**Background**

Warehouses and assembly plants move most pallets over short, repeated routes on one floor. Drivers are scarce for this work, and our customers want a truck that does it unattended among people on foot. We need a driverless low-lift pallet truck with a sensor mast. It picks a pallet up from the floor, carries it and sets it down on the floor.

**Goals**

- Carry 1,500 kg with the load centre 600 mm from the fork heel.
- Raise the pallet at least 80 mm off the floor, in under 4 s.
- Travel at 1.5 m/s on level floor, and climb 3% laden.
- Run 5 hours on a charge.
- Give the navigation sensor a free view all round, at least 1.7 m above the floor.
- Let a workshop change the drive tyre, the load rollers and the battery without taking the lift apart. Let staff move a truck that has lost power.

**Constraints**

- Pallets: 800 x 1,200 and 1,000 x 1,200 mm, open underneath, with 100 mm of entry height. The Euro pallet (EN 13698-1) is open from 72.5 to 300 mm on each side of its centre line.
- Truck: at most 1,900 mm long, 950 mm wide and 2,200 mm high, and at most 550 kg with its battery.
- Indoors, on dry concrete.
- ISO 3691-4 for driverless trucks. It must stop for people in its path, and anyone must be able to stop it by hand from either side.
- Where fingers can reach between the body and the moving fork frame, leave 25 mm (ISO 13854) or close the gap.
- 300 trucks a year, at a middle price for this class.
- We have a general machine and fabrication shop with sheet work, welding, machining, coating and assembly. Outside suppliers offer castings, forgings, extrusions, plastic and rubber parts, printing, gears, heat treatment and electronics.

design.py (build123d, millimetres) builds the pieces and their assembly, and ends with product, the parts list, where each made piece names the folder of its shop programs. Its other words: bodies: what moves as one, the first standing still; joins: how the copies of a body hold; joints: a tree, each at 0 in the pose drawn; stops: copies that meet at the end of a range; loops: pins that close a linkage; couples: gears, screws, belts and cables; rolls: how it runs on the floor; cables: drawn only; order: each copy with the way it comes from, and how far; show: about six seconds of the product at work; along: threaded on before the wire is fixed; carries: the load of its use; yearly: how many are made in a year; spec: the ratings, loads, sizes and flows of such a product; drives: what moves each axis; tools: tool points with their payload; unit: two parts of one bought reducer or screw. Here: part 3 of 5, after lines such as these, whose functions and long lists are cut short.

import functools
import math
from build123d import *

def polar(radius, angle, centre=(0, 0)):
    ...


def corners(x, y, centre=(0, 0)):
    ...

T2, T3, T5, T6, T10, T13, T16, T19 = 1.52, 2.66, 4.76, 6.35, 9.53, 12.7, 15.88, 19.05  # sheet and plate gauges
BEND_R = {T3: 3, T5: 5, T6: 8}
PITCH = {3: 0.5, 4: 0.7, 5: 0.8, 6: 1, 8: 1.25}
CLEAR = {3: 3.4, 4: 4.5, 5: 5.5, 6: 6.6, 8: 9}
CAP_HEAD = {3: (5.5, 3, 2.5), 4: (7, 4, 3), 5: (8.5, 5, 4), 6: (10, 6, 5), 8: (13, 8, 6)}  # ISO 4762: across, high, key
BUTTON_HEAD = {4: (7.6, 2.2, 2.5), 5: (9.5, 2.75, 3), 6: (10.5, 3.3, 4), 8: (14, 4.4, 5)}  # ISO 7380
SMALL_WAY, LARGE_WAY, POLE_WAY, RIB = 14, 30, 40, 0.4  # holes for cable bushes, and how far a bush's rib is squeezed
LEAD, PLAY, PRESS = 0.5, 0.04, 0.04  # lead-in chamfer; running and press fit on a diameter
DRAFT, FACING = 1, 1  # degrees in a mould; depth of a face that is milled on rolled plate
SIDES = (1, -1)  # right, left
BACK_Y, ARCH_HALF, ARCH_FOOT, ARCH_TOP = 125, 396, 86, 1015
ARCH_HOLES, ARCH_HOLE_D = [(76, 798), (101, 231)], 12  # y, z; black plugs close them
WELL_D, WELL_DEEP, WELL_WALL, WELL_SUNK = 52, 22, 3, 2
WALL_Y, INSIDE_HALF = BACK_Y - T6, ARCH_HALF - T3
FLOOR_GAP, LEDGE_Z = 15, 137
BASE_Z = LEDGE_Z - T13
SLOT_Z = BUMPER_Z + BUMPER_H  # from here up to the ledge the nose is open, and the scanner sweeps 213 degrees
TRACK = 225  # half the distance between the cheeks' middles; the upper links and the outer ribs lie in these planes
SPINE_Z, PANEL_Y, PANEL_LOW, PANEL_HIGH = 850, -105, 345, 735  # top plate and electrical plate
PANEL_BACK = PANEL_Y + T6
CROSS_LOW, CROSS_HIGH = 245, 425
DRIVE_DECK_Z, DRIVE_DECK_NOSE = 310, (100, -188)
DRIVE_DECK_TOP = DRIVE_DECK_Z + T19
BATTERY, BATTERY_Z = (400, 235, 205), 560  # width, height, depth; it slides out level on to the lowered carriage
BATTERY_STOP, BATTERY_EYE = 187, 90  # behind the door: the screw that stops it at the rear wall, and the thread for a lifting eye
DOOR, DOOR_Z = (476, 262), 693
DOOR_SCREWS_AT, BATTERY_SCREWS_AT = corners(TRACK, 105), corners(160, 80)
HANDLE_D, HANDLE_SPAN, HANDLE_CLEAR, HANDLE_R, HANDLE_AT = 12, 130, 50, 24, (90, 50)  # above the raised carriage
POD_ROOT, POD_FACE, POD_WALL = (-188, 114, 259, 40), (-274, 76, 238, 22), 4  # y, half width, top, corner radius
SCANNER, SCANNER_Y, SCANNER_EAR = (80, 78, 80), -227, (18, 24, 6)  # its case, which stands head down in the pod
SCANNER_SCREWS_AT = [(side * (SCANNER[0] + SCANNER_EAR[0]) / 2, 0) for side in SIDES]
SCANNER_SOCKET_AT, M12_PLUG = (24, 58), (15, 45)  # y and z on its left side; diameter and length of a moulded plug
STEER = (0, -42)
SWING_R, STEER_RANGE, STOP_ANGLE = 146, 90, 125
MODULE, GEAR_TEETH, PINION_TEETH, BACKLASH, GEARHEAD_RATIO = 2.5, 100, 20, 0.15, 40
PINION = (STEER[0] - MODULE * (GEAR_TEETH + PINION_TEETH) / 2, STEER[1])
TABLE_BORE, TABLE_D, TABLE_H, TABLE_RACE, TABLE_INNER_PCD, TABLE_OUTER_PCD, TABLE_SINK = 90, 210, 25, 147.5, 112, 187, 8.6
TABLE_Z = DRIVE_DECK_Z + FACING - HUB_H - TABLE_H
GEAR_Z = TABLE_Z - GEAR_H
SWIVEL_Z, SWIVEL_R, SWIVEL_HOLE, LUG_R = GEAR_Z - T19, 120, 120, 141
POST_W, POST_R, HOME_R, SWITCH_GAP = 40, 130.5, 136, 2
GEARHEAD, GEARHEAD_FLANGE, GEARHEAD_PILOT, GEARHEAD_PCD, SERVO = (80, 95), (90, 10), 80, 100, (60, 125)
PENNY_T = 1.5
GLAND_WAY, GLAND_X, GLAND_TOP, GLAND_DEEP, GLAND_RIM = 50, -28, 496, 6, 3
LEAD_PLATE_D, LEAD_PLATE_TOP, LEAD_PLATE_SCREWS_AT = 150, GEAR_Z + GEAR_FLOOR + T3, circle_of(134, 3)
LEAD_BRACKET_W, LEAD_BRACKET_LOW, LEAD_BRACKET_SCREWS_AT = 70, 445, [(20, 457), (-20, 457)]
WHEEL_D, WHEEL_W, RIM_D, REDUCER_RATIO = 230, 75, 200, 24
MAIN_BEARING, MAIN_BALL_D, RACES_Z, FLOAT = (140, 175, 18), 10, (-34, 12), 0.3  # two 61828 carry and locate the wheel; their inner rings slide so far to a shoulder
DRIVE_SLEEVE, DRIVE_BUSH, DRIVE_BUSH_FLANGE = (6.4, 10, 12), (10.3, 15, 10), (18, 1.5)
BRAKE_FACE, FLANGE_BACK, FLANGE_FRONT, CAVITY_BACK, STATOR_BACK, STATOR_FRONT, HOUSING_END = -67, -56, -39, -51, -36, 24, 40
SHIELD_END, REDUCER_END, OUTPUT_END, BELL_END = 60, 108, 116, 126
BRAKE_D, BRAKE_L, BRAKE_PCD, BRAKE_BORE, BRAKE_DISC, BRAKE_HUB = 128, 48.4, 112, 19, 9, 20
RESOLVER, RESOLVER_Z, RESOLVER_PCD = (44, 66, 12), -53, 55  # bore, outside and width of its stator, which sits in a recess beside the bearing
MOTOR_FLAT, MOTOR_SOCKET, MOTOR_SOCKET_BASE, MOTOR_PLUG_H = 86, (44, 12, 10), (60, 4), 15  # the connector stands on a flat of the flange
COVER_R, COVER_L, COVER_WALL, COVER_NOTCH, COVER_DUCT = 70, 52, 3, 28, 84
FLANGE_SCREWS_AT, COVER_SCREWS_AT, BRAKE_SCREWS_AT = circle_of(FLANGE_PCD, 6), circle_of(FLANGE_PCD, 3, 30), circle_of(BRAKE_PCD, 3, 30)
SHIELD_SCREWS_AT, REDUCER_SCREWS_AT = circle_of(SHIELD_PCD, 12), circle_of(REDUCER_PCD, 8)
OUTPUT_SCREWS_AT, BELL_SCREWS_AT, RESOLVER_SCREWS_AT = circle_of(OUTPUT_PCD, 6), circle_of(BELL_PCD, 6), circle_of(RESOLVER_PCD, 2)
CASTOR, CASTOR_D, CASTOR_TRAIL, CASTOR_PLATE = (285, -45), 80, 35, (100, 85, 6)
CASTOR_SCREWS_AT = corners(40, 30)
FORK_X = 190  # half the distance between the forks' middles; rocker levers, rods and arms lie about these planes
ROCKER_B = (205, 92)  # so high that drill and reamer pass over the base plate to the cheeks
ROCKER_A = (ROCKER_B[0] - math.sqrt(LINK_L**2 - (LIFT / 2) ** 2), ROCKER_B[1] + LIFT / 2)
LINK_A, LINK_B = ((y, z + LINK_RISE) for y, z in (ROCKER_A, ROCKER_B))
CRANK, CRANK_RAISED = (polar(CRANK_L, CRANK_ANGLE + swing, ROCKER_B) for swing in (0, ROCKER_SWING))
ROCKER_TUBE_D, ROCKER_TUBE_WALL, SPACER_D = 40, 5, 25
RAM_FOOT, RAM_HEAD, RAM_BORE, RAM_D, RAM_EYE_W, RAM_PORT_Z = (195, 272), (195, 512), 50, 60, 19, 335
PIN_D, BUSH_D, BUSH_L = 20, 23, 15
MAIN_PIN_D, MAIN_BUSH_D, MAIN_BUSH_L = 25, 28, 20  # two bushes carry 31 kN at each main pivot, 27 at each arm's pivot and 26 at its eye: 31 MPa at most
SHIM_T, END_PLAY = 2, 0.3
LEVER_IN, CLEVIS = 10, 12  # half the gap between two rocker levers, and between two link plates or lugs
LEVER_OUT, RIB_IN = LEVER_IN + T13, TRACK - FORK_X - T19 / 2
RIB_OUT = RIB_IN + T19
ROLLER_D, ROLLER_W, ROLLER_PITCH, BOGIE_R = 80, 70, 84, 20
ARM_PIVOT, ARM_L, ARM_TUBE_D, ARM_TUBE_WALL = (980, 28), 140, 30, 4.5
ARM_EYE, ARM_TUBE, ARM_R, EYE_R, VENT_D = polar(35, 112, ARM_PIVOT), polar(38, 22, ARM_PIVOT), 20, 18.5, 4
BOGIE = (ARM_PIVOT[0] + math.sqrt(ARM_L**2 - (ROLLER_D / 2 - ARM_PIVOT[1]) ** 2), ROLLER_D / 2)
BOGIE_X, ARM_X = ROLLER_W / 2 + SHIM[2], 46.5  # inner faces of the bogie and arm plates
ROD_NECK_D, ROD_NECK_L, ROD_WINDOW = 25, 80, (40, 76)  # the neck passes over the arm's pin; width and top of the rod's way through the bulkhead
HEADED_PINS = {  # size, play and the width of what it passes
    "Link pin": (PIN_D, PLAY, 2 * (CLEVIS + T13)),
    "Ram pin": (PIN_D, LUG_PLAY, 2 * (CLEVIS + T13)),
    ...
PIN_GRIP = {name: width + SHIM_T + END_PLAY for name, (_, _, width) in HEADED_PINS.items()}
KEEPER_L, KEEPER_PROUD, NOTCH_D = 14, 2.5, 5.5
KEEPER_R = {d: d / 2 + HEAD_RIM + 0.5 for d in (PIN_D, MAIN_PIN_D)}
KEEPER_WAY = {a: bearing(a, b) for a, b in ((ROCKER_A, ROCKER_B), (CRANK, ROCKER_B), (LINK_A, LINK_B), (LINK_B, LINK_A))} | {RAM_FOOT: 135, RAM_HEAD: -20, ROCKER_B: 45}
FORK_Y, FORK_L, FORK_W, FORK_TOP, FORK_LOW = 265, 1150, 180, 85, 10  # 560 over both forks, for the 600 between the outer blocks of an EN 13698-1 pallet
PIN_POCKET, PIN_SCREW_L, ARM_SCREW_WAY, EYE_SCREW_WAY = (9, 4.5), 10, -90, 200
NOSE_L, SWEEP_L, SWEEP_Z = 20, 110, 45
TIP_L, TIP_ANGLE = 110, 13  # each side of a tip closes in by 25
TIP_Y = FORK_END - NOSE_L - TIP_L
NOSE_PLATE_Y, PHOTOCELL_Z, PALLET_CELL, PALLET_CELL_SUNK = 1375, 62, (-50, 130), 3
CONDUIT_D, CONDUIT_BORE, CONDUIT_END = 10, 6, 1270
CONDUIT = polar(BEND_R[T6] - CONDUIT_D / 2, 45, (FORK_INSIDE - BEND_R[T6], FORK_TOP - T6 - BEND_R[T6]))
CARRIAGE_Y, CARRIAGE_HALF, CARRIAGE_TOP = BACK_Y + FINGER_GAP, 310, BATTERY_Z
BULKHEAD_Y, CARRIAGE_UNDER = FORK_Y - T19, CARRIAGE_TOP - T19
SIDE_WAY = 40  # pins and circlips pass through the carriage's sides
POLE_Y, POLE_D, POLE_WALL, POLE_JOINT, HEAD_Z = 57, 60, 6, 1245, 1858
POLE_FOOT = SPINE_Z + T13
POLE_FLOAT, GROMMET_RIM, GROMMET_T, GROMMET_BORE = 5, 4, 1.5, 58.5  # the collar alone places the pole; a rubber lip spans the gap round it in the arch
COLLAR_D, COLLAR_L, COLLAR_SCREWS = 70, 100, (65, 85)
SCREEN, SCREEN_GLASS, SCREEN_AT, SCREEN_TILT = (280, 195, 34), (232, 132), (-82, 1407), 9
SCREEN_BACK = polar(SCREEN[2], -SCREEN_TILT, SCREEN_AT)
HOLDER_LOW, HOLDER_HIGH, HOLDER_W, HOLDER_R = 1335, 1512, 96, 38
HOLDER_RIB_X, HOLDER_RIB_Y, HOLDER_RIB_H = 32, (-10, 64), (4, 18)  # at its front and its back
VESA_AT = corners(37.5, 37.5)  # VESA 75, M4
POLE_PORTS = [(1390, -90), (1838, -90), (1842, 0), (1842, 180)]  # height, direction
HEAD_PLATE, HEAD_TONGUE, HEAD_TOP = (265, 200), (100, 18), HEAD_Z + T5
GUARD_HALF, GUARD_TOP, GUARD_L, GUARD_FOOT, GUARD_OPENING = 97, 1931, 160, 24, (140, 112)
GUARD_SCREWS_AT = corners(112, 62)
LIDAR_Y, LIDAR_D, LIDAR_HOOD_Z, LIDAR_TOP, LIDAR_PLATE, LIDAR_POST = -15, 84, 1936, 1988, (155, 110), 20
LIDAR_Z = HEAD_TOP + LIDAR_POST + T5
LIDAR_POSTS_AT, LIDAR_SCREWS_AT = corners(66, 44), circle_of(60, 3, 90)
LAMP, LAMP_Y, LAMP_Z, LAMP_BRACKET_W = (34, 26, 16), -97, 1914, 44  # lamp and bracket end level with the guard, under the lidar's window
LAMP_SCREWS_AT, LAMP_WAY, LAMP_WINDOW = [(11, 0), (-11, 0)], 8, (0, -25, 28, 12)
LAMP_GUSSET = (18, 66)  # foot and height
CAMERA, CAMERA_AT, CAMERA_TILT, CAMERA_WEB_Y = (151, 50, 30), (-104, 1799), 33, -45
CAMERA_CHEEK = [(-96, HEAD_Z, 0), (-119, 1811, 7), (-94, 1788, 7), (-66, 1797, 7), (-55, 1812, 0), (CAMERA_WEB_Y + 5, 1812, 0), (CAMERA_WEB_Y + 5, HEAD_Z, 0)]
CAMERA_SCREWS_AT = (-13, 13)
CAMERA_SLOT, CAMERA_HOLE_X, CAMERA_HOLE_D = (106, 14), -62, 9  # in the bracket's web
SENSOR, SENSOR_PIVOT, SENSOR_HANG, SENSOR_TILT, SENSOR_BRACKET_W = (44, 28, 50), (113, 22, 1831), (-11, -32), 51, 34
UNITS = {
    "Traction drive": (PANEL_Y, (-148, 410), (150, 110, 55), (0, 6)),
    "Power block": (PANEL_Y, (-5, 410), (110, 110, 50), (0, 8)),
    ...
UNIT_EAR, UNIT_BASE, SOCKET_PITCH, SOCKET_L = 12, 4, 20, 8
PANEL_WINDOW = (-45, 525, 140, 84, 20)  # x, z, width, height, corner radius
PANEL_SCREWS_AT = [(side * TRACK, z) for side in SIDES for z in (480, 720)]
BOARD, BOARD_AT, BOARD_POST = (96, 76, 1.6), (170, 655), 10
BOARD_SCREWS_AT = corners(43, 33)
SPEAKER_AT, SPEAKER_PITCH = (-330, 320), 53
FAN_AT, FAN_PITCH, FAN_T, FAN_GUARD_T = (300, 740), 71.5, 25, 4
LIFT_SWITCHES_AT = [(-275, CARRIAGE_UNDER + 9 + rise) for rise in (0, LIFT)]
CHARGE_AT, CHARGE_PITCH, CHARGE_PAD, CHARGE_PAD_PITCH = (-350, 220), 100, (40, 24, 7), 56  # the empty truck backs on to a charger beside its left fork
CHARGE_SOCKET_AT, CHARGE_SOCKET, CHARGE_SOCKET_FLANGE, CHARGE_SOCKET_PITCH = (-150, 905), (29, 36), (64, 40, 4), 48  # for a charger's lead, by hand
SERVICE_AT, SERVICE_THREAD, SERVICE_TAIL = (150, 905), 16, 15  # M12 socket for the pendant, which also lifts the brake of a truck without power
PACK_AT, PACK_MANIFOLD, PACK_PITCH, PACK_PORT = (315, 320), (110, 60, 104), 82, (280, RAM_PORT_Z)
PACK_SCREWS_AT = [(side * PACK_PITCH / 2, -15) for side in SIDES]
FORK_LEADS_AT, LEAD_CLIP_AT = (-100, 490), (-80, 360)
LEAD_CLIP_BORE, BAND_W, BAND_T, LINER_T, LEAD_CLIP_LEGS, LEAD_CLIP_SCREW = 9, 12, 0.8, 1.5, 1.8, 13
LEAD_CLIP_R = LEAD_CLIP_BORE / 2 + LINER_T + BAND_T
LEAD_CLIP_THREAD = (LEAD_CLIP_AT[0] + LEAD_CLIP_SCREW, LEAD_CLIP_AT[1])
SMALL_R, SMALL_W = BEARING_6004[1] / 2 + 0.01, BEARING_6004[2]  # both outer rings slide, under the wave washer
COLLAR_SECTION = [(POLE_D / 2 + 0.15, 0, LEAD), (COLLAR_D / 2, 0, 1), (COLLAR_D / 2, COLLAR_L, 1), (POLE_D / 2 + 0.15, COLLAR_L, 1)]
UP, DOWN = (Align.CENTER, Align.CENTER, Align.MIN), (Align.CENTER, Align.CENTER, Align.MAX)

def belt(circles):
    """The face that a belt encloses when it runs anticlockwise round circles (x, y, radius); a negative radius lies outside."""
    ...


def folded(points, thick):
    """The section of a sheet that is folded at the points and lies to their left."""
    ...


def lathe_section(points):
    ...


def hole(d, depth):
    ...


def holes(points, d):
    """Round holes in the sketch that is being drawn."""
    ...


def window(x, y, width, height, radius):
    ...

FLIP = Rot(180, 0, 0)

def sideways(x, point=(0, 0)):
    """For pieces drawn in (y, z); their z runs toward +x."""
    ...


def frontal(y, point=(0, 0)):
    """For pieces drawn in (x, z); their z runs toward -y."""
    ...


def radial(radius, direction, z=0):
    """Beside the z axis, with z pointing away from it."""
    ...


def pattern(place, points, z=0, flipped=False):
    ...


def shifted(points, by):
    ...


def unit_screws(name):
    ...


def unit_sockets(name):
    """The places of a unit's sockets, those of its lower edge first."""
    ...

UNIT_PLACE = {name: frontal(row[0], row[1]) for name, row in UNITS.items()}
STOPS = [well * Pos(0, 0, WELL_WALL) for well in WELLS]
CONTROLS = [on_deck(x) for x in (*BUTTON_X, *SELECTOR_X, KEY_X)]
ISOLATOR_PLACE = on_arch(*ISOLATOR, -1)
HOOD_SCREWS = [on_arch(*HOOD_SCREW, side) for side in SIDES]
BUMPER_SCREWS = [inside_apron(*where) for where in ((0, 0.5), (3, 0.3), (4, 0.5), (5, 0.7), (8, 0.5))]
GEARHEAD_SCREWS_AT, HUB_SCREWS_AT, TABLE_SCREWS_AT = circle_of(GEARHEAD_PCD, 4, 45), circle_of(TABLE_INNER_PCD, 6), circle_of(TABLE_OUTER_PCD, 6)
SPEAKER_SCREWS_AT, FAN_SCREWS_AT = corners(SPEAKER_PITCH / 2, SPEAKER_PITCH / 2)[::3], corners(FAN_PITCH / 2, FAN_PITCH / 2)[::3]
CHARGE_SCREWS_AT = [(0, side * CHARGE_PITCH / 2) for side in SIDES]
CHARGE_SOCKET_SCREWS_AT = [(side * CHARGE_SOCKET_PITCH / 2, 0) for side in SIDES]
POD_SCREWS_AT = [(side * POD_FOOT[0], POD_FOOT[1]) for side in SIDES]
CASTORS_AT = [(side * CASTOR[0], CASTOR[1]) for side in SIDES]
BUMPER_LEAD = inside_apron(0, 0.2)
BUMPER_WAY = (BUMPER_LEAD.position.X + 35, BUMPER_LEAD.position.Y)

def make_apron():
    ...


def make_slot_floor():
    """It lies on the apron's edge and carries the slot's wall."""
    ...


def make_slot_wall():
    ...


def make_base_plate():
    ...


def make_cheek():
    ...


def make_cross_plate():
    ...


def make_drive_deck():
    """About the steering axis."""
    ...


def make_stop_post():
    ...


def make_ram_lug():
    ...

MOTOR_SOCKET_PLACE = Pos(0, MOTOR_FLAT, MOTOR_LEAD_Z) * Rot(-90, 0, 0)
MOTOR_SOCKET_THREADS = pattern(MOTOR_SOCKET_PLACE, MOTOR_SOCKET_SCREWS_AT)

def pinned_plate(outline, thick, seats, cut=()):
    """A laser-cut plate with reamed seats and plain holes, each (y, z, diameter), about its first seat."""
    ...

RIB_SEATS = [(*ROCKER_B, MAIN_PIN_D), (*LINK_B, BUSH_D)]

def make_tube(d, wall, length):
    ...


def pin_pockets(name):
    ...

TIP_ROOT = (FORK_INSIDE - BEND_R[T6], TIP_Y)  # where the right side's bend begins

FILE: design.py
def make_nose_plate():
    under, radius = FORK_TOP - T6, BEND_R[T6] + LEAD
    half = TIP_ROOT[0] + BEND_R[T6] - (NOSE_PLATE_Y - TIP_Y) * math.tan(math.radians(TIP_ANGLE))
    with BuildPart() as plate:
        with BuildSketch():
            add(belt([(-half, SWEEP_Z, 0), (half, SWEEP_Z, 0), (half - radius, under - radius, radius), (radius - half, under - radius, radius)]))
            holes([(0, PHOTOCELL_Z)], 18)
        extrude(amount=T6)
    return plate.part


def make_conduit():
    return make_tube(CONDUIT_D, (CONDUIT_D - CONDUIT_BORE) / 2, CONDUIT_END - FORK_Y)


CONDUITS_AT = [(side * (FORK_X - CONDUIT[0]), CONDUIT[1]) for side in SIDES]


def make_bulkhead():
    with BuildPart() as bulkhead:
        with BuildSketch():
            with Locations((0, FORK_LOW)):
                Rectangle(2 * CARRIAGE_HALF, CARRIAGE_UNDER - FORK_LOW, align=UP[1:])
            for side in SIDES:  # for the push rods
                window(side * FORK_X, 0, ROD_WINDOW[0], 2 * ROD_WINDOW[1], ROD_WINDOW[0] / 2 - 1)
            holes(CONDUITS_AT, CONDUIT_D)
            holes([PALLET_CELL], 18)
            holes([LEAD_CLIP_THREAD], 5)
        extrude(amount=T19)
    return bulkhead.part


def make_carriage_top():
    with BuildPart() as top:
        with BuildSketch():
            Rectangle(2 * CARRIAGE_HALF, FORK_Y - CARRIAGE_Y, align=UP[1:])
        extrude(amount=T19)
    return top.part


def make_carriage_side():
    with BuildPart() as plate:
        with BuildSketch():
            add(belt([(CARRIAGE_Y + 20, FORK_LOW + 20, 20), (BULKHEAD_Y, FORK_LOW, 0), (BULKHEAD_Y, CARRIAGE_UNDER, 0), (CARRIAGE_Y, CARRIAGE_UNDER, 0)]))
            holes([RAM_FOOT, RAM_HEAD, ROCKER_B, LINK_B], SIDE_WAY)
        extrude(amount=T6)
    return plate.part


def make_carriage_rib():
    """A pair runs down the whole bulkhead behind each fork, clear of the crank's pin and of the axes of the ram's pins."""
    foot, head = CRANK_RAISED[0] + 20, RAM_HEAD[0] + 24
    back = [(foot, FORK_LOW, 0), (BULKHEAD_Y, FORK_LOW, 0), (BULKHEAD_Y, CARRIAGE_UNDER, 0), (head, CARRIAGE_UNDER, 0)]
    return pinned_plate([(*ROCKER_B, 25), (*CRANK_RAISED, -20), *back, (RAM_HEAD[0] - 26, RAM_HEAD[1], -50), (*LINK_B, 23), (RAM_FOOT[0] - 75, RAM_FOOT[1], -95)], T19, RIB_SEATS)


def make_carriage_lug():
    return pinned_plate([(*RAM_HEAD, 24), (230, 480, -8), (BULKHEAD_Y - 10, 430, 0), (BULKHEAD_Y, 430, 0), (BULKHEAD_Y, CARRIAGE_UNDER, 0), (RAM_HEAD[0] - 30, CARRIAGE_UNDER, 0)], T13, [(*RAM_HEAD, PIN_D)])


# ---- Pole, screen and head ----
def on_pole(z, direction):
    return radial(POLE_D / 2, direction, z)


def make_collar():
    with BuildPart() as collar:
        revolve(lathe_section(COLLAR_SECTION), Axis.Z)
        with Locations(*[on_pole(z, 90) for z in COLLAR_SCREWS]):
            Cylinder(CLEAR[6] / 2, 14, mode=Mode.SUBTRACT)
    return collar.part


def make_pole_grommet():
    """Its flange lies on z = 0; its lip gives to wherever the pole stands."""
    lip, r = GROMMET_BORE / 2, POLE_D / 2 + POLE_FLOAT
    with BuildPart() as grommet:
        revolve(lathe_section([(r - 1.5, -6), (r - LEAD, -6), (r + RIB, -T3 - 1), (r + RIB, -T3 - LEAD), (r, -T3 - LEAD), (r, 0), (r + GROMMET_RIM, 0), (r + GROMMET_RIM, GROMMET_T, LEAD), (lip, GROMMET_T), (lip, LEAD), (r - 1.5, LEAD)]), Axis.Z)
    return grommet.part


LOWER_POLE_THREADS = [on_pole(z, -90) for z in COLLAR_SCREWS]
UPPER_POLE_THREADS = [on_pole(z - COLLAR_L / 2, 90) for z in COLLAR_SCREWS]
UPPER_POLE_PORTS = [on_pole(z - POLE_JOINT, direction) for z, direction in POLE_PORTS]


def pole(length, threads, ports=()):
    with BuildPart() as tube:
        with BuildSketch():
            Circle(POLE_D / 2)
            Circle(POLE_D / 2 - POLE_WALL, mode=Mode.SUBTRACT)
        extrude(amount=length)
        for places, d in ((threads, 6), (ports, SMALL_WAY)):
            for place in places:
                with Locations(place):
                    hole(d, 10)
    return tube.part


def make_lower_pole():
    return pole(POLE_JOINT - POLE_FOOT, LOWER_POLE_THREADS)


def make_upper_pole():
    return pole(HEAD_Z - POLE_JOINT, UPPER_POLE_THREADS, UPPER_POLE_PORTS)


SCREEN_PLACE = Pos(0, *SCREEN_BACK) * Rot(90 - SCREEN_TILT, 0, 0)


def make_screen_holder():
    web = lambda z: (SCREEN_BACK[0] + (z - SCREEN_BACK[1]) * math.tan(math.radians(SCREEN_TILT)), z)
    back, half = POLE_Y + HOLDER_R, HOLDER_W / 2
    with BuildPart() as holder:
        with BuildSketch(Plane.YZ):
            add(folded([(back, HOLDER_HIGH), web(HOLDER_HIGH), web(HOLDER_LOW), (back, HOLDER_LOW)], T5))
        extrude(amount=half, both=True)
        with BuildSketch(Plane.XY.offset(HOLDER_LOW)):
            add(belt([(-half, -80, 0), (half, -80, 0), (half, -12, 0), (HOLDER_R, 0, 0), (0, POLE_Y, HOLDER_R), (-HOLDER_R, 0, 0), (-half, -12, 0)]))
            holes([(0, POLE_Y)], POLE_D + 0.25)
        extrude(amount=HOLDER_HIGH - HOLDER_LOW, mode=Mode.INTERSECT)
        with BuildSketch(Plane(SCREEN_PLACE)):
            Circle(15)
            with Locations(*VESA_AT):
                Circle(CLEAR[4] / 2 + 0.25)
        extrude(amount=-T5, mode=Mode.SUBTRACT)
    return holder.part


def make_holder_rib():
    """It stands on the holder, beside the pole."""
    (front, back), (low, high) = HOLDER_RIB_Y, HOLDER_RIB_H
    with BuildPart() as rib:
        with BuildSketch():
            add(belt([(front, 0, 0), (back, 0, 0), (back - 4, high - 4, 4), (front, low, 0)]))
        extrude(amount=T5)
    return rib.part


def make_screen_case():
    """Its back lies on z = 0."""
    with BuildPart() as case:
        with BuildSketch():
            RectangleRounded(*SCREEN[:2], 18)
        extrude(amount=SCREEN[2])
        chamfer(case.edges().group_by(Axis.Z)[0], 10)
        fillet(case.edges().group_by(Axis.Z)[-1], 3)
        with Locations((0, 0, SCREEN[2])):
            Box(SCREEN_GLASS[0] + 3, SCREEN_GLASS[1] + 3, 3, align=DOWN, mode=Mode.SUBTRACT)
        with Locations(*pattern(Pos(), VESA_AT, flipped=True)):
            hole(4, 9)
        Cylinder(7, SOCKET_L, align=DOWN)
    return case.part


def make_screen_glass():
    with BuildPart() as glass:
        Box(*SCREEN_GLASS, 2, align=UP)
    return glass.part


HEAD_THREADS = shifted(LIDAR_POSTS_AT, (0, LIDAR_Y)) + GUARD_SCREWS_AT


def make_head_plate():
    with BuildPart() as plate:
        with BuildSketch():
            RectangleRounded(*HEAD_PLATE, 14)
            with Locations((0, -HEAD_PLATE[1] / 2)):
                RectangleRounded(HEAD_TONGUE[0], 2 * HEAD_TONGUE[1], 6)
            holes([(0, POLE_Y)], LARGE_WAY)
            holes(HEAD_THREADS, 4)
        extrude(amount=T5)
    return plate.part


def make_guard():
    """It stands on z = 0."""
    top, toe = GUARD_TOP - HEAD_TOP, GUARD_HALF + GUARD_FOOT
    with BuildPart() as guard:
        with BuildSketch(Plane.XZ):
            add(folded([(toe, T3), (GUARD_HALF, T3), (GUARD_HALF, top), (-GUARD_HALF, top), (-GUARD_HALF, T3), (-toe, T3)], T3))
        extrude(amount=GUARD_L / 2, both=True)
        with BuildSketch():
            with Locations((0, LIDAR_Y + 3)):
                RectangleRounded(*GUARD_OPENING, 12)
            with Locations(*GUARD_SCREWS_AT):
                Circle(CLEAR[4] / 2 + 0.25)
        extrude(amount=top, mode=Mode.SUBTRACT)
        with BuildSketch(Plane.YZ):
            with Locations((-30, 46)):
                RectangleRounded(22, 12, 3)
            with Locations((36, 35)):
                SlotOverall(42, 7, rotation=-65)
        extrude(amount=toe, both=True, mode=Mode.SUBTRACT)
    return guard.part


def make_lidar_plate():
    with BuildPart() as plate:
        with BuildSketch():
            RectangleRounded(*LIDAR_PLATE, 8)
            holes(LIDAR_POSTS_AT + LIDAR_SCREWS_AT, CLEAR[4] + 0.3)
        extrude(amount=T5)
    return plate.part


LIDAR_SOCKET = Pos(0, LIDAR_D / 2 - 1, 18) * Rot(-90, 0, 0)


def make_lidar_base():
    with BuildPart() as base:
        revolve(lathe_section([(0, 0), (LIDAR_D / 2, 0, 1), (LIDAR_D / 2, LIDAR_HOOD_Z - LIDAR_Z, 1), (0, LIDAR_HOOD_Z - LIDAR_Z)]), Axis.Z)
        with Locations(LIDAR_SOCKET):
            Cylinder(7, SOCKET_L, align=UP)
        with Locations(*pattern(Pos(), LIDAR_SCREWS_AT, flipped=True)):
            hole(4, 9)
    return base.part


def make_lidar_hood():
    with BuildPart() as hood:
        Cylinder(LIDAR_D / 2 - 1, LIDAR_TOP - LIDAR_HOOD_Z, align=UP)
        fillet(hood.edges().sort_by(Axis.Z)[-1], 4)
    return hood.part


LAMP_PLACE = frontal(LAMP_Y, (0, LAMP_Z))


def make_lamp_bracket():
    with BuildPart() as bracket:
        with BuildSketch(Plane.YZ):
            add(folded([(LAMP_Y, GUARD_TOP), (LAMP_Y, HEAD_TOP), (LAMP_Y + 28, HEAD_TOP)], T5))
        extrude(amount=LAMP_BRACKET_W / 2, both=True)
        with BuildSketch(Plane(LAMP_PLACE)):
            Circle(LAMP_WAY / 2)
            with Locations(*LAMP_SCREWS_AT):
                Circle(CLEAR[4] / 2 + 0.25)
            with Locations(LAMP_WINDOW[:2]):
                RectangleRounded(*LAMP_WINDOW[2:], 4)
        extrude(amount=-T5, mode=Mode.SUBTRACT)
    return bracket.part


def make_lamp_gusset():
    """It stands on the head plate, in front of the bracket."""
    foot, height = LAMP_GUSSET
    with BuildPart() as gusset:
        with BuildSketch():
            Polygon((-foot, 0), (0, 0), (0, height), (-4, height), (-foot, 4), align=None)
        extrude(amount=T3)
    return gusset.part


def make_lamp():
    with BuildPart() as lamp:
        Box(*LAMP, align=UP)
        fillet(lamp.edges().filter_by(Axis.Z), 3)
        with Locations(*pattern(Pos(), LAMP_SCREWS_AT, flipped=True)):
            hole(4, 9)
    return lamp.part


CAMERA_PLACE = Pos(0, *CAMERA_AT) * Rot(180 - CAMERA_TILT, 0, 0)  # it looks along its z
CAMERA_THREADS = [Pos(side * CAMERA[0] / 2, y, 0) * Rot(0, side * 90, 0) for side in SIDES for y in CAMERA_SCREWS_AT]


def make_camera_bracket():
    half = CAMERA[0] / 2 + T3
    with BuildPart() as bracket:
        with BuildSketch(Plane.XY.offset(HEAD_Z)):
            add(folded([(half, -140), (half, CAMERA_WEB_Y), (-half, CAMERA_WEB_Y), (-half, -140)], T3))
        extrude(amount=-90)
        extrude(Plane.YZ * belt(CAMERA_CHEEK), half, both=True, mode=Mode.INTERSECT)
        with Locations(*[CAMERA_PLACE * place * Pos(0, 0, T3) for place in CAMERA_THREADS]):
            hole(CLEAR[4], T3)
        with BuildSketch(Plane(frontal(CAMERA_WEB_Y, (0, POLE_PORTS[1][0])))):
            RectangleRounded(*CAMERA_SLOT, 4)
            with Locations((CAMERA_HOLE_X, 0)):
                Circle(CAMERA_HOLE_D / 2)
        extrude(amount=T3, mode=Mode.SUBTRACT)
    return bracket.part


def make_camera():
    with BuildPart() as camera:
        Box(*CAMERA)
        fillet(camera.edges().filter_by(Axis.X), 3)
        with Locations(*CAMERA_THREADS):
            hole(4, 8)
        with Locations((0, 0, CAMERA[2] / 2)):
            Box(84, 18, 1, align=DOWN, mode=Mode.SUBTRACT)
        with Locations((0, 0, -CAMERA[2] / 2)):
            Cylinder(6, SOCKET_L, align=DOWN)
    return camera.part


def make_camera_window():
    with BuildPart() as pane:
        Box(84, 18, 1, align=DOWN)
        with GridLocations(19, 0, 4, 1):
            Cylinder(5, 1.5, align=UP)
    return pane.part


def make_sensor_bracket():
    """About the sensor's pivot."""
    top, half, wide = HEAD_Z - SENSOR_PIVOT[2], SENSOR[2] / 2 + T3, SENSOR_BRACKET_W / 2
    with BuildPart() as bracket:
        with BuildSketch(Plane.YZ):
            add(folded([(half, -10), (half, top), (-half, top), (-half, -10)], T3))
        extrude(amount=wide, both=True)
        with BuildSketch(Plane.XZ):
            add(belt([(wide, top, 0), (-wide, top, 0), (-wide, top - 14, 0), (0, 0, 9), (wide, top - 14, 0)]))
            holes([(0, 0)], CLEAR[4])
        extrude(amount=half, both=True, mode=Mode.INTERSECT)
    return bracket.part


SENSOR_THREADS = [Pos(0, side * SENSOR[2] / 2, 0) * Rot(-side * 90, 0, 0) for side in SIDES]


def make_side_sensor():
    with BuildPart() as sensor:
        with BuildSketch(Plane.XZ):
            with Locations(SENSOR_HANG):
                RectangleRounded(*SENSOR[:2], 3, rotation=SENSOR_TILT)
            add(belt([(0, 0, 7), (*SENSOR_HANG, 10)]))
        extrude(amount=SENSOR[2] / 2, both=True)
        with Locations(*SENSOR_THREADS):
            hole(4, 8)
    return sensor.part


# ---- Electrics and hydraulics ----
PANEL_THREADS = {
    3: shifted(BOARD_SCREWS_AT, BOARD_AT),
    5: [at for name, row in UNITS.items() if row[0] == PANEL_Y for at in shifted(unit_screws(name), row[1])] + LEAD_BRACKET_SCREWS_AT,
}


def make_electrical_plate():
    with BuildPart() as plate:
        with BuildSketch():
            with Locations((0, PANEL_LOW)):
                RectangleRounded(2 * TRACK + T19 + 4, PANEL_HIGH - PANEL_LOW, 6, align=UP[1:])
            window(*PANEL_WINDOW)
            holes(PANEL_SCREWS_AT, CLEAR[6])
            for size, points in PANEL_THREADS.items():
                holes(points, size)
        extrude(amount=T6)
    return plate.part


def make_lamp_board():
    with BuildPart() as board:
        with BuildSketch():
            RectangleRounded(*BOARD[:2], 2)
            holes(BOARD_SCREWS_AT, 3.2)
        extrude(amount=BOARD[2])
    return board.part


def make_unit(name):
    """A bought case on a base with ears, with its sockets."""
    width, height, depth = UNITS[name][2]
    with BuildPart() as unit:
        with BuildSketch():
            RectangleRounded(width, height, 4)
            holes(unit_screws(name), CLEAR[5])
        extrude(amount=UNIT_BASE)
        Box(width - 2 * UNIT_EAR, height, depth, align=UP)
        chamfer(unit.edges().group_by(Axis.Z)[-1], 2)
        with Locations(*unit_sockets(name)):
            Cylinder(7, SOCKET_L, align=UP)
    return unit.part


BATTERY_PLACE = frontal(BACK_Y, (0, BATTERY_Z + BATTERY[1] / 2))
DOOR_PLACE = frontal(BACK_Y + T5, (0, DOOR_Z))
BATTERY_THREADS = shifted(BATTERY_SCREWS_AT, (0, DOOR_Z - BATTERY_Z - BATTERY[1] / 2))
BATTERY_SOCKETS = [Pos(x, BATTERY[1] / 2 - 25, BATTERY[2]) for x in (-175, -150, -125, -100, 100)]  # plus, charging contacts, minus, CAN, charging socket
BATTERY_TOP_THREADS = [Pos(0, BATTERY[1] / 2, depth) * Rot(-90, 0, 0) for depth in (BATTERY_STOP, BATTERY_EYE)]


def make_battery():
    with BuildPart() as battery:
        Box(*BATTERY, align=UP)
        fillet(battery.edges().filter_by(Axis.Z), 6)
        chamfer(battery.edges().group_by(Axis.Z)[-1], 4)  # it rides up on to the tray
        with Locations(*BATTERY_SOCKETS):
            Cylinder(9, SOCKET_L, align=UP)
        with Locations(*pattern(Pos(), BATTERY_THREADS, flipped=True)):
            hole(6, 12)
        with Locations(*BATTERY_TOP_THREADS):
            hole(8, 14)
    return battery.part


PACK_SOCKETS = [Pos(0, 175, 100), Pos(-30, 0, PACK_MANIFOLD[2] + 22)]  # start solenoid, valve coil


def make_power_pack():
    """About the middle of the manifold's mounting face: motor above, tank below."""
    width, height, depth = PACK_MANIFOLD
    with BuildPart() as pack:
        Box(width, height, depth, align=UP)
        with Locations(Pos(0, 0, depth / 2 + 2) * Rot(-90, 0, 0)):
            add(revolve(lathe_section([(0, -150), (48, -150, 10), (48, 0), (42, 0), (42, 220, 6), (0, 220)]), Axis.Z, mode=Mode.PRIVATE))
        with Locations(PACK_SOCKETS[0]):
            Box(40, 60, 30, align=DOWN)
        with Locations(PACK_SOCKETS[1]):
            Cylinder(16, 23, align=DOWN)
        with Locations((PACK_PORT[0] - PACK_AT[0], PACK_PORT[1] - PACK_AT[1])):
            Cylinder(10, 8, align=DOWN)  # port, G1/4
        with Locations(*pattern(Pos(), PACK_SCREWS_AT, flipped=True)):
            hole(8, 16)
    return pack.part


def make_fan():
    with BuildPart() as fan:
        with BuildSketch():
            RectangleRounded(80, 80, 4)
            Circle(38, mode=Mode.SUBTRACT)
            Circle(17)
            with PolarLocations(27, 7):
                Rectangle(26, 3, rotation=25)
            holes(corners(FAN_PITCH / 2, FAN_PITCH / 2), CLEAR[4])
        extrude(amount=FAN_T)
    return fan.part


def make_fan_guard():
    with BuildPart() as guard:
        with BuildSketch():
            RectangleRounded(80, 80, 4)
            for radius in (38, 30, 22, 14):
                Circle(radius, mode=Mode.SUBTRACT)
                Circle(radius - 5.5)
            with PolarLocations(0, 2, angular_range=180):
                Rectangle(78, 3, rotation=45)
            holes(corners(FAN_PITCH / 2, FAN_PITCH / 2), CLEAR[4])
        extrude(amount=FAN_GUARD_T)
    return guard.part


def make_speaker():
    with BuildPart() as speaker:
        with BuildSketch():
            RectangleRounded(66, 66, 6)
            holes(corners(SPEAKER_PITCH / 2, SPEAKER_PITCH / 2), CLEAR[4])
        extrude(amount=3)
        revolve(lathe_section([(0, 12), (28, 0), (31, 0), (31, 6), (20, 20), (20, 32, 1), (0, 32)]), Axis.Z)
    return speaker.part


PILOT_PAD, PILOT_W = Pos(0, 0, 6), 12
CHARGE_PADS = [PILOT_PAD * Pos(0, side * CHARGE_PAD_PITCH / 2, 0) for side in SIDES]


def make_charge_block():
    with BuildPart() as block:
        with BuildSketch():
            RectangleRounded(50, CHARGE_PITCH + 20, 6)
            holes(CHARGE_SCREWS_AT, CLEAR[5])
        extrude(amount=10)
        add([PILOT_PAD * make_charge_pad(PILOT_W), *[place * make_charge_pad() for place in CHARGE_PADS]], mode=Mode.SUBTRACT)
    return block.part


@functools.cache
def make_charge_pad(width=CHARGE_PAD[1]):
    """The block is moulded round its foot."""
    with BuildPart() as pad:
        for margin, height in ((3, 2), (0, CHARGE_PAD[2])):
            with BuildSketch():
                RectangleRounded(CHARGE_PAD[0] + margin, width + margin, 4)
            extrude(amount=height)
    return pad.part


def make_charge_socket():
    """Its flange lies on z = 0, and its sprung flap is shut."""
    with BuildPart() as socket:
        with BuildSketch():
            RectangleRounded(*CHARGE_SOCKET_FLANGE[:2], 8)
            holes(CHARGE_SOCKET_SCREWS_AT, CLEAR[4])
        extrude(amount=CHARGE_SOCKET_FLANGE[2])
        revolve(lathe_section([(0, -CHARGE_SOCKET[1]), (CHARGE_SOCKET[0] / 2, -CHARGE_SOCKET[1], 1), (CHARGE_SOCKET[0] / 2, 0), (18, 0), (18, 16, 2), (0, 16)]), Axis.Z)
    return socket.part


def make_service_socket():
    """Its flange lies on z = 0."""
    with BuildPart() as socket:
        revolve(lathe_section([(0, -SERVICE_TAIL), (SERVICE_THREAD / 2, -SERVICE_TAIL, LEAD), (SERVICE_THREAD / 2, 0), (10, 0), (10, 4, LEAD), (6, 4), (6, -5), (0, -5)]), Axis.Z)
    return socket.part


def make_bridging_plug():
    """It stands in the service socket whenever the pendant does not; about that socket."""
    with BuildPart() as plug:
        revolve(lathe_section([(0, -4), (6, -4, LEAD), (6, 4), (M12_PLUG[0] / 2, 4), (M12_PLUG[0] / 2, 24, 2), (0, 24)]), Axis.Z)
    return plug.part


@functools.cache
def make_barrel_sensor(d, length):
    """Its face lies on z = 0 and looks along +z."""
    with BuildPart() as sensor:
        revolve(lathe_section([(0, 0), (0, -length - SOCKET_L), (4.5, -length - SOCKET_L), (4.5, -length), (d / 2, -length), (d / 2, 0, LEAD)]), Axis.Z)
    return sensor.part


@functools.cache
def make_switch_barrel(rise):
    """The 22 mm body of a panel switch; the panel's face is z = 0."""
    with BuildPart() as barrel:
        revolve(lathe_section([(0, -14), (11, -14, LEAD), (11, 0), (14.75, 0), (14.75, rise, 1.2), (9, rise), (9, rise - 5), (0, rise - 5)]), Axis.Z)
    return barrel.part


@functools.cache
def make_switch_nut():
    with BuildPart() as nut:
        Cylinder(14.5, 6, align=DOWN)
        with PolarLocations(14.5, 12):
            hole(2.9, 6)
        hole(22, 6)
    return nut.part


@functools.cache
def make_contact_block(size=(30, 38, 33)):
    with BuildPart() as block:
        with Locations((0, 0, -14)):
            Box(*size, align=DOWN)
        fillet(block.edges().filter_by(Axis.Z), 2)
    return block.part


def make_stop_head():
    with BuildPart() as head:
        with Locations((0, 0, 20)):
            Cylinder(20, 19, align=UP)
        fillet(head.edges().sort_by(Axis.Z)[-1], 9)
        with Locations((0, 0, 6)):
            Cylinder(9, 15, align=UP)
    return head.part


def make_button_cap():
    with BuildPart() as cap:
        revolve(lathe_section([(0, 6), (9, 6), (9, 11), (11.25, 11), (11.25, 21, 1), (0, 21)]), Axis.Z)
    return cap.part


def make_selector_grip():
    with BuildPart() as grip:
        revolve(lathe_section([(0, 4), (9, 4), (9, 9), (11.5, 9), (11.5, 12, 1), (0, 12)]), Axis.Z)
        with BuildSketch(Plane.YZ):
            add(belt([(-13, 11, 0), (13, 11, 0), (9, 33, 3), (-11, 26, 2)]))
        extrude(amount=5, both=True)
    return grip.part


def make_lock_and_key():
    with BuildPart() as lock:
        revolve(lathe_section([(0, 4), (9, 4), (9, 11, 1), (0, 11)]), Axis.Z)
        with BuildSketch(Plane.YZ):
            with Locations((0, 31)):
                Circle(11)
            with Locations((0, 16)):
                Rectangle(9, 12)
            holes([(0, 36)], 5)
        extrude(amount=1.1, both=True)
    return lock.part


def make_isolator_knob():
    with BuildPart() as knob:
        revolve(lathe_section([(0, -2), (9, -2), (9, 4), (4.5, 4), (4.5, 14), (15, 16), (15, 24, 3), (0, 24)]), Axis.Z)
    return knob.part


# ---- Fasteners ----
def socketed(size, length, head, section):
    with BuildPart() as screw:
        revolve(lathe_section([(0, -length), (size / 2, -length, PITCH[size] / 2), (size / 2, 0), *section, (0, head[1])]), Axis.Z)
        with BuildSketch(Plane.XY.offset(head[1])):
            RegularPolygon(head[2] / 2, 6, major_radius=False)
        extrude(amount=-0.55 * head[1], mode=Mode.SUBTRACT)
    return screw.part


@functools.cache
def make_cap_screw(size, length):
    d, height, _ = CAP_HEAD[size]
    return socketed(size, length, CAP_HEAD[size], [(d / 2, 0), (d / 2, height, size / 10)])


@functools.cache
def make_button_screw(size, length):
    d, height, key = BUTTON_HEAD[size]
    return socketed(size, length, BUTTON_HEAD[size], [(d / 2, 0), (d / 2, 0.2 * height), (0.42 * d, 0.65 * height), (0.65 * key, height)])


@functools.cache
def make_set_screw(size, length):
    with BuildPart() as screw:
        revolve(lathe_section([(0, -length), (size / 2, -length, size / 10), (size / 2, 0), (0, 0)]), Axis.Z)
        with BuildSketch():
            RegularPolygon(size / 4, 6, major_radius=False)
        extrude(amount=-0.65 * size, mode=Mode.SUBTRACT)
    return screw.part


def make_tapping_screw():
    with BuildPart() as screw:
        revolve(lathe_section([(0, -9.5), (0.3, -9.5), (1.45, -7.2), (1.45, 0), (2.75, 0), (2.75, 2.4, 1), (0, 2.4)]), Axis.Z)
    return screw.part


@functools.cache
def make_nut(size, flats, height):
    with BuildPart() as nut:
        with BuildSketch():
            RegularPolygon(flats / 2, 6, major_radius=False)
            holes([(0, 0)], size)
        extrude(amount=height)
    return nut.part


@functools.cache
def make_standoff(size, flats, height, stud):
    neck, undercut = size / 2 - 0.65 * PITCH[size], 1.5 * PITCH[size]
    with BuildPart() as standoff:
        revolve(lathe_section([(0, -stud), (size / 2, -stud, 0.6 * PITCH[size]), (size / 2, -undercut), (neck, -undercut), (neck, 0), (0.59 * flats, 0, 0.08 * flats), (0.59 * flats, height, 0.08 * flats), (0, height)]), Axis.Z)
        with BuildSketch(Plane.XY.offset(-stud)):
            RegularPolygon(flats / 2, 6, major_radius=False, rotation=30)
        extrude(amount=height + stud, mode=Mode.INTERSECT)
        with Locations((0, 0, height)):
            hole(size, stud)
    return standoff.part


@functools.cache
def make_cable_bush(d):
    """Its flange lies on z = 0."""
    r = d / 2
    with BuildPart() as bush:
        revolve(lathe_section([(r - 2, -6, LEAD), (r - LEAD, -6), (r + RIB, -3), (r, -3), (r, 0), (r + 2, 0), (r + 2, 1.5, LEAD), (r - 2, 1.5, LEAD)]), Axis.Z)
    return bush.part


def make_window_edging():
    """Its flange lies on z = 0."""
    width, height, radius = PANEL_WINDOW[2:]
    with BuildPart() as edging:
        for grow, z, depth in ((2, 0, 1.5), (0, -T6, T6), (RIB, -4, 1)):
            with BuildSketch(Plane.XY.offset(z)):
                RectangleRounded(width + 2 * grow, height + 2 * grow, radius + grow)
                window(0, 0, width - 4, height - 4, radius - 2)
            extrude(amount=depth)
    return edging.part


def make_lead_clip_band():
    """It lies on z = 0, and the leads run along y."""
    loop, bend, upper = LEAD_CLIP_R - BAND_T / 2, 1.5 + BAND_T / 2, LEAD_CLIP_LEGS - BAND_T / 2  # to the middle of the band
    fall = math.degrees(math.asin((LEAD_CLIP_R - upper - bend) / (loop + bend)))
    knee, end = polar(loop + bend, -fall, (0, LEAD_CLIP_R)), LEAD_CLIP_SCREW + BAND_W / 2
    with BuildPart() as band:
        with BuildLine(Plane.XZ) as path:
            Line((end, BAND_T / 2), (0, BAND_T / 2))
            CenterArc((0, LEAD_CLIP_R), loop, -90, -270 - fall)
            CenterArc(knee, bend, 180 - fall, 90 + fall)
            Line((knee[0], upper), (end, upper))
        with BuildSketch(Plane(sideways(end, (0, BAND_T / 2)))):
            Rectangle(BAND_W, BAND_T)
        sweep(path=path.line)
        with Locations((LEAD_CLIP_SCREW, 0, LEAD_CLIP_LEGS)):
            hole(5.3, LEAD_CLIP_LEGS)
        fillet(band.edges().filter_by(Axis.Z).group_by(Axis.X)[-1], 0.4 * BAND_W)
    return band.part


def make_lead_clip_liner():
    with BuildPart() as liner:
        with BuildSketch(Plane.YZ) as channel:  # it grips the band's edges
            with Locations((0, LINER_T / 2)):
                Rectangle(BAND_W + 2.4, 2 * BAND_T + LINER_T)
            with Locations((0, BAND_T / 2)):
                Rectangle(BAND_W + 0.1, BAND_T + 0.1, mode=Mode.SUBTRACT)
            with Locations((0, -0.5)):
                Rectangle(BAND_W - 4, 1.2, mode=Mode.SUBTRACT)
        extrude(amount=5.03)
        revolve(channel.sketch, Axis((0, 0, LEAD_CLIP_R), (0, 1, 0)), 283)
        split(bisect_by=Plane.XY)
    return liner.part


def make_tube_plug():
    """The ribs of its shank, which the bore folds back."""
    r = ROCKER_TUBE_D / 2 - ROCKER_TUBE_WALL + PRESS
    with BuildPart() as plug:
        revolve(lathe_section([(0, -3), (ROCKER_TUBE_D / 2, -3, 1), (ROCKER_TUBE_D / 2, 0), (r, 0), (r, 12, 1), (r - 2, 12), (r - 2, 0), (0, 0)]), Axis.Z)
    return plug.part


@functools.cache
def make_hole_plug():
    """Its domed head lies on z = 0, and four barbed fingers reach through the sheet."""
    r = ARCH_HOLE_D / 2 - 0.05
    with BuildPart() as plug:
        revolve(lathe_section([(0, 0), (r - 1.1, 0), (r - 1.1, -9.5), (r - LEAD, -9.5), (r + RIB, -3.8), (r, -T3), (r, 0), (7.75, 0), (7.75, 0.6), (4, 1.35), (0, 1.6)]), Axis.Z)
        with BuildSketch(Plane.XY.offset(-0.8)):
            with PolarLocations(0, 2, angular_range=180):
                Rectangle(2 * ARCH_HOLE_D, 1.5)
        extrude(amount=-9, mode=Mode.SUBTRACT)
    return plug.part


def make_threaded_insert():
    with BuildPart() as insert:
        Cylinder(3, 8, align=DOWN)
        hole(5, 8)
    return insert.part


# ---- Where the copies stand; the right one comes first ----
def across(x, point):
    """On a pivot at x to either side of the middle, with z pointing outward."""
    return [sideways(x, point), sideways(-x, point) * FLIP]


def pairs(point, inner, thick, middles=(FORK_X, -FORK_X)):
    """Two plates round each middle plane, their inner faces so far from it."""
    return [sideways(middle + x, point) for middle in middles for x in (inner, -inner - thick)]


def ends(places, reach):
    """At both ends of round pieces, pointing inward."""
    return [place * turn * Pos(0, 0, -reach) for place in places for turn in (FLIP, Pos())]


def keyed(places, point):
    """Turned so that x points at the pivot's keeper."""
    return [Location(Plane(place.position, x_dir=(0, *polar(1, KEEPER_WAY[point])), z_dir=place.z_axis.direction)) for place in places]


def lifted(places, z, turn=Pos()):
    return [place * Pos(0, 0, z) * turn for place in places]


AXLE = sideways(0, (STEER[1], WHEEL_D / 2))
BRAKE_PLACE, COVER_PLACE = AXLE * Pos(0, 0, BRAKE_FACE) * FLIP, AXLE * Pos(0, 0, FLANGE_BACK + FACING - T19)
SMALL_BEARINGS = [AXLE * Pos(0, 0, z) for z in (RESOLVER_Z - SMALL_W, HOUSING_END)]
WHEEL_BEARINGS, MOTOR_PLUG = [AXLE * Pos(0, 0, z) for z in RACES_Z], AXLE * MOTOR_SOCKET_PLACE * Pos(0, 0, MOTOR_SOCKET[2])
LEAD_GLANDS = [Pos(STEER[0] + GLAND_X, STEER[1], LEAD_PLATE_TOP), Pos(*STEER, GLAND_TOP)]
PINION_PLACE = Pos(*PINION, GEAR_Z) * Rot(0, 0, 180 / PINION_TEETH)
SERVO_PLACE, HOME_PLACE = Pos(*PINION, DRIVE_DECK_TOP), Pos(STEER[0] + HOME_R, STEER[1], GEAR_Z + SWITCH_GAP) * FLIP
CASTORS = pattern(Pos(), CASTORS_AT, BASE_Z)
ROCKER_PIVOTS, MAIN_PIVOTS, CRANKS = (across(FORK_X, point) for point in (ROCKER_A, ROCKER_B, CRANK))
RODS = [Location(Plane((side * FORK_X, *CRANK), x_dir=(1, 0, 0), z_dir=(0, ARM_EYE[0] - CRANK[0], ARM_EYE[1] - CRANK[1]))) for side in SIDES]
PIVOTS, EYES, BOGIES = ([sideways(side * FORK_X, point) for side in SIDES] for point in (ARM_PIVOT, ARM_EYE, BOGIE))
PLAIN_PIN_PLACES = {"Arm pin": lifted(PIVOTS, 0, Rot(0, 0, ARM_SCREW_WAY)), "Eye pin": lifted(EYES, 0, Rot(0, 0, EYE_SCREW_WAY))}
BOSSES, LINK_PIVOTS = [sideways(side * FORK_X, ROCKER_B) for side in SIDES], [sideways(side * TRACK, point) for side in SIDES for point in (LINK_A, LINK_B)]

PIN_PLACES = {
    "Link pin": lifted(keyed(across(TRACK, LINK_A), LINK_A) + keyed(lifted(across(TRACK, LINK_B), 0, FLIP), LINK_B), -CLEVIS - T13),
    "Ram pin": lifted([keyed([sideways(0, at)], at)[0] for at in (RAM_FOOT, RAM_HEAD)], -CLEVIS - T13),
    "Crank pin": lifted(keyed(CRANKS, CRANK), -LEVER_OUT),
    "Rocker pin": lifted(keyed(ROCKER_PIVOTS, ROCKER_A), -LEVER_OUT),
    "Main pin": lifted(keyed(lifted(MAIN_PIVOTS, 0, FLIP), ROCKER_B), -RIB_OUT),
}
ROLLERS = [bogie * Pos(k * ROLLER_PITCH / 2, 0, 0) for bogie in BOGIES for k in (-1, 1)]
BOGIE_SIDES, AXLES = ends(BOGIES, BOGIE_X + T10), lifted(ROLLERS, 0, Rot(0, 0, -90))
BUSHES = lifted([place for point in (ROCKER_A, LINK_A, LINK_B) for place in across(TRACK, point)], -BUSH_L / 2) + ends(BOGIES, ARM_X + LEAD + BUSH_L)
MAIN_BUSHES = ends(BOSSES, LEVER_OUT) + ends(PIVOTS, ARM_X + T19) + ends(EYES, ARM_X - 1)
KEEPERS = [place * Pos(KEEPER_R[HEADED_PINS[name][0]], 0, -KEEPER_PROUD) * FLIP for name, places in PIN_PLACES.items() for place in places]
CIRCLIPS = {d: [place for name, places in PIN_PLACES.items() if HEADED_PINS[name][0] == d for place in lifted(places, PIN_GRIP[name] + 0.05)] for d in KEEPER_R}
CLIP_SHIMS = {d: lifted(places, -0.05 - END_PLAY - SHIM_T) for d, places in CIRCLIPS.items()}
PIVOT_SHIMS = CLIP_SHIMS[PIN_D] + lifted(ROCKER_PIVOTS, LEVER_OUT) + ends(LINK_PIVOTS, CLEVIS)
MAIN_SHIMS = CLIP_SHIMS[MAIN_PIN_D] + lifted(MAIN_PIVOTS, LEVER_OUT) + ends(PIVOTS, ARM_X + T19 + SHIM_T)
PHOTOCELLS = [frontal(y, at) * FLIP for y, at in (*[(NOSE_PLATE_Y + 12, (side * FORK_X, PHOTOCELL_Z)) for side in SIDES], (FORK_Y - PALLET_CELL_SUNK, PALLET_CELL))]
PHOTOCELL_NUTS = [place * Pos(0, 0, -depth) * FLIP for place, depth in zip(PHOTOCELLS, (12 + T6, 12 + T6, T19 - PALLET_CELL_SUNK))]
LIFT_SWITCHES = [frontal(BACK_Y + 1, at) * FLIP for at in LIFT_SWITCHES_AT]
SWITCH_NUTS = [Pos(STEER[0] + HOME_R, STEER[1], DRIVE_DECK_TOP), *[frontal(WALL_Y, at) for at in LIFT_SWITCHES_AT]]
PANEL_NUTS = lifted(CONTROLS, -T3 - 0.08) + lifted(STOPS, -WELL_WALL) + lifted([ISOLATOR_PLACE], -T3 - 0.02)
COLLARS = [Pos(0, POLE_Y, POLE_FOOT) * Rot(0, 0, 180), Pos(0, POLE_Y, POLE_JOINT - COLLAR_L / 2)]
LIDAR_PLACE, BOARD_PLACE = Pos(0, LIDAR_Y, LIDAR_Z), frontal(PANEL_Y - BOARD_POST, BOARD_AT)
SENSORS = [Pos(side * SENSOR_PIVOT[0], *SENSOR_PIVOT[1:]) * Rot(0, 0, 90 - side * 90) for side in SIDES]
PACK_PLACE, FAN_PLACE, SPEAKER_PLACE = (frontal(WALL_Y, at) for at in (PACK_AT, FAN_AT, SPEAKER_AT))
CHARGE_PLACE, CHARGE_SOCKET_PLACE, SERVICE_PLACE = (frontal(BACK_Y, at) * FLIP for at in (CHARGE_AT, CHARGE_SOCKET_AT, SERVICE_AT))
POD_WASHERS = pattern(Pos(), POD_SCREWS_AT, LEDGE_Z + POD_WALL)
LIDAR_POSTS, BOARD_POSTS = pattern(LIDAR_PLACE, LIDAR_POSTS_AT, -T5 - LIDAR_POST), pattern(BOARD_PLACE, BOARD_SCREWS_AT, -BOARD_POST)
SMALL_BUSHES = [BUMPER_LEAD, Pos(*BUMPER_WAY, LEDGE_Z), *[Pos(0, POLE_Y, POLE_JOINT) * place for place in UPPER_POLE_PORTS]]
LARGE_BUSHES = [*[frontal(BACK_Y, at) * FLIP for at in (PACK_PORT, FORK_LEADS_AT)], Pos(0, POLE_Y, HEAD_TOP), frontal(WALL_Y, CHARGE_AT)]
CLIP_PLACE = frontal(BULKHEAD_Y, LEAD_CLIP_AT)
SCANNER_PLACE, HANDLES = Pos(0, SCANNER_Y, LEDGE_Z), pattern(DOOR_PLACE, [(side * HANDLE_AT[0], HANDLE_AT[1]) for side in SIDES], flipped=True)

# name: standard, size, length, places. Cap screws are of class 12.9; all screws in metal go in with medium threadlocker
SCREWS = {
    "Flange screw": ("ISO4762", 8, 30, pattern(COVER_PLACE, FLANGE_SCREWS_AT, flipped=True)),
    "Shield screw": ("ISO4762", 5, 30, pattern(AXLE, SHIELD_SCREWS_AT, SHIELD_END)),
    "Reducer screw": ("ISO4762", 6, 30, pattern(AXLE, REDUCER_SCREWS_AT, HOUSING_END, flipped=True)),
    "Output screw": ("ISO4762", 8, 20, pattern(AXLE, OUTPUT_SCREWS_AT, BELL_END)),
    "Bell screw": ("ISO4762", 6, 30, pattern(AXLE, BELL_SCREWS_AT, WHEEL_W / 2 + DRIVE_SLEEVE[2])),
    "Connector screw": ("ISO4762", 3, 10, lifted([AXLE * place for place in MOTOR_SOCKET_THREADS], MOTOR_SOCKET_BASE[1])),
    "Lead plate screw": ("ISO4762", 4, 10, pattern(Pos(*STEER), LEAD_PLATE_SCREWS_AT, LEAD_PLATE_TOP)),
    "Lead bracket screw": ("ISO4762", 5, 8, pattern(frontal(PANEL_BACK + T3), LEAD_BRACKET_SCREWS_AT, flipped=True)),
    "Brake screw": ("ISO4762", 6, 60, pattern(AXLE, BRAKE_SCREWS_AT, BRAKE_FACE - BRAKE_L, flipped=True)),
    "Cover screw": ("ISO4762", 4, 12, pattern(COVER_PLACE, COVER_SCREWS_AT, -COVER_WALL, flipped=True)),
    "Resolver screw": ("ISO4762", 3, 20, pattern(AXLE, RESOLVER_SCREWS_AT, RESOLVER_Z + RESOLVER[2])),
    "Turntable screw": ("ISO4762", 8, 55, pattern(Pos(*STEER), TABLE_SCREWS_AT, TABLE_Z + TABLE_H - TABLE_SINK)),
    "Hub screw": ("ISO4762", 8, 40, pattern(Pos(*STEER), HUB_SCREWS_AT, DRIVE_DECK_TOP)),
    "Gearhead screw": ("ISO4762", 6, 25, pattern(SERVO_PLACE, GEARHEAD_SCREWS_AT, GEARHEAD_FLANGE[1])),
    "Pinion screw": ("ISO4762", 6, 16, [Pos(*PINION, GEAR_Z - PENNY_T) * FLIP]),
    "Castor screw": ("ISO4762", 8, 16, [p for castor in CASTORS for p in pattern(castor, CASTOR_SCREWS_AT, -CASTOR_PLATE[2], flipped=True)]),
    "Pin screw": ("ISO4026", 6, PIN_SCREW_L, [place * pocket * Pos(0, 0, PIN_SCREW_L - PIN_POCKET[1]) for name, places in PLAIN_PIN_PLACES.items() for place in places for pocket in pin_pockets(name)]),
    "Bumper screw": ("ISO7380", 6, 16, BUMPER_SCREWS),
    "Scanner screw": ("ISO4762", 5, 16, pattern(SCANNER_PLACE, SCANNER_SCREWS_AT, SCANNER_EAR[2])),
    "Pack screw": ("ISO7380", 8, 20, pattern(PACK_PLACE, PACK_SCREWS_AT, -T6, flipped=True)),
    "Plate screw": ("ISO4762", 6, 16, pattern(frontal(PANEL_Y), PANEL_SCREWS_AT)),
    "Unit screw": ("ISO4762", 5, 10, [p for name, place in UNIT_PLACE.items() for p in pattern(place, unit_screws(name), UNIT_BASE)]),
    "Board screw": ("ISO4762", 3, 6, pattern(BOARD_PLACE, BOARD_SCREWS_AT, BOARD[2])),
    "Fan screw": ("ISO4762", 4, 35, pattern(FAN_PLACE, FAN_SCREWS_AT, FAN_T + FAN_GUARD_T)),
    "Speaker screw": ("ISO4762", 4, 8, pattern(SPEAKER_PLACE, SPEAKER_SCREWS_AT, 3)),
    "Charge screw": ("ISO7380", 5, 16, pattern(CHARGE_PLACE, CHARGE_SCREWS_AT, 10)),
    "Socket screw": ("ISO7380", 4, 10, pattern(CHARGE_SOCKET_PLACE, CHARGE_SOCKET_SCREWS_AT, CHARGE_SOCKET_FLANGE[2])),
    "Battery screw": ("ISO7380", 6, 12, pattern(DOOR_PLACE, BATTERY_SCREWS_AT, flipped=True)),
    "Door screw": ("ISO7380", 5, 10, pattern(DOOR_PLACE, DOOR_SCREWS_AT, flipped=True)),
    "Battery stop": ("ISO4762", 8, 12, [BATTERY_PLACE * BATTERY_TOP_THREADS[0]]),
    "Pole screw": ("ISO7380", 6, 12, [collar * on_pole(z, 90) * Pos(0, 0, (COLLAR_D - POLE_D) / 2) for collar in COLLARS for z in COLLAR_SCREWS]),
    "Screen screw": ("ISO4762", 4, 12, pattern(SCREEN_PLACE, VESA_AT, -T5, flipped=True)),
    "Guard screw": ("ISO7380", 4, 8, pattern(Pos(), GUARD_SCREWS_AT, HEAD_TOP + T3)),
    "Lidar screw": ("ISO7380", 4, 12, pattern(LIDAR_PLACE, LIDAR_SCREWS_AT, -T5, flipped=True)),
    "Post screw": ("ISO7380", 4, 10, pattern(LIDAR_PLACE, LIDAR_POSTS_AT)),
    "Lamp screw": ("ISO7380", 4, 12, pattern(LAMP_PLACE, LAMP_SCREWS_AT, -T5, flipped=True)),
    "Camera screw": ("ISO7380", 4, 8, lifted([CAMERA_PLACE * place for place in CAMERA_THREADS], T3)),
    "Sensor screw": ("ISO7380", 4, 8, lifted([sensor * place for sensor in SENSORS for place in SENSOR_THREADS], T3)),
    "Clip screw": ("ISO7380", 5, 10, [CLIP_PLACE * Pos(LEAD_CLIP_SCREW, 0, LEAD_CLIP_LEGS)]),
    "Hood screw": ("ISO7380", 5, 10, HOOD_SCREWS),
    "Pod screw": ("ISO7380", 6, 16, lifted(POD_WASHERS, PENNY_T)),
}


def screws(name):
    standard, size, length, places = SCREWS[name]
    return [place * {"ISO4762": make_cap_screw, "ISO7380": make_button_screw, "ISO4026": make_set_screw}[standard](size, length) for place in places]


if __name__ == "__main__":
    assembly = Compound(children=[
        Pos(0, 0, BASE_Z) * make_base_plate(),  # Base plate-1
        Location() * make_apron(),  # Apron-1
        Pos(0, 0, SLOT_Z - T5) * make_slot_floor(),  # Slot floor-1
        Pos(0, 0, SLOT_Z) * make_slot_wall(),  # Slot wall-1
        *[sideways(side * TRACK - T19 / 2) * make_cheek() for side in SIDES],  # Cheek
        Pos(*STEER, DRIVE_DECK_Z) * make_drive_deck(),  # Drive deck-1
        *[Pos(*STEER, SWIVEL_Z) * Rot(0, 0, side * STOP_ANGLE) * sideways(POST_R) * make_stop_post() for side in SIDES],  # Stop post
        frontal(WALL_Y, (0, CROSS_LOW)) * make_cross_plate(),  # Cross plate-1
        *[place * make_ram_lug() for place in pairs((0, 0), CLEVIS, T13, [0])],  # Ram lug
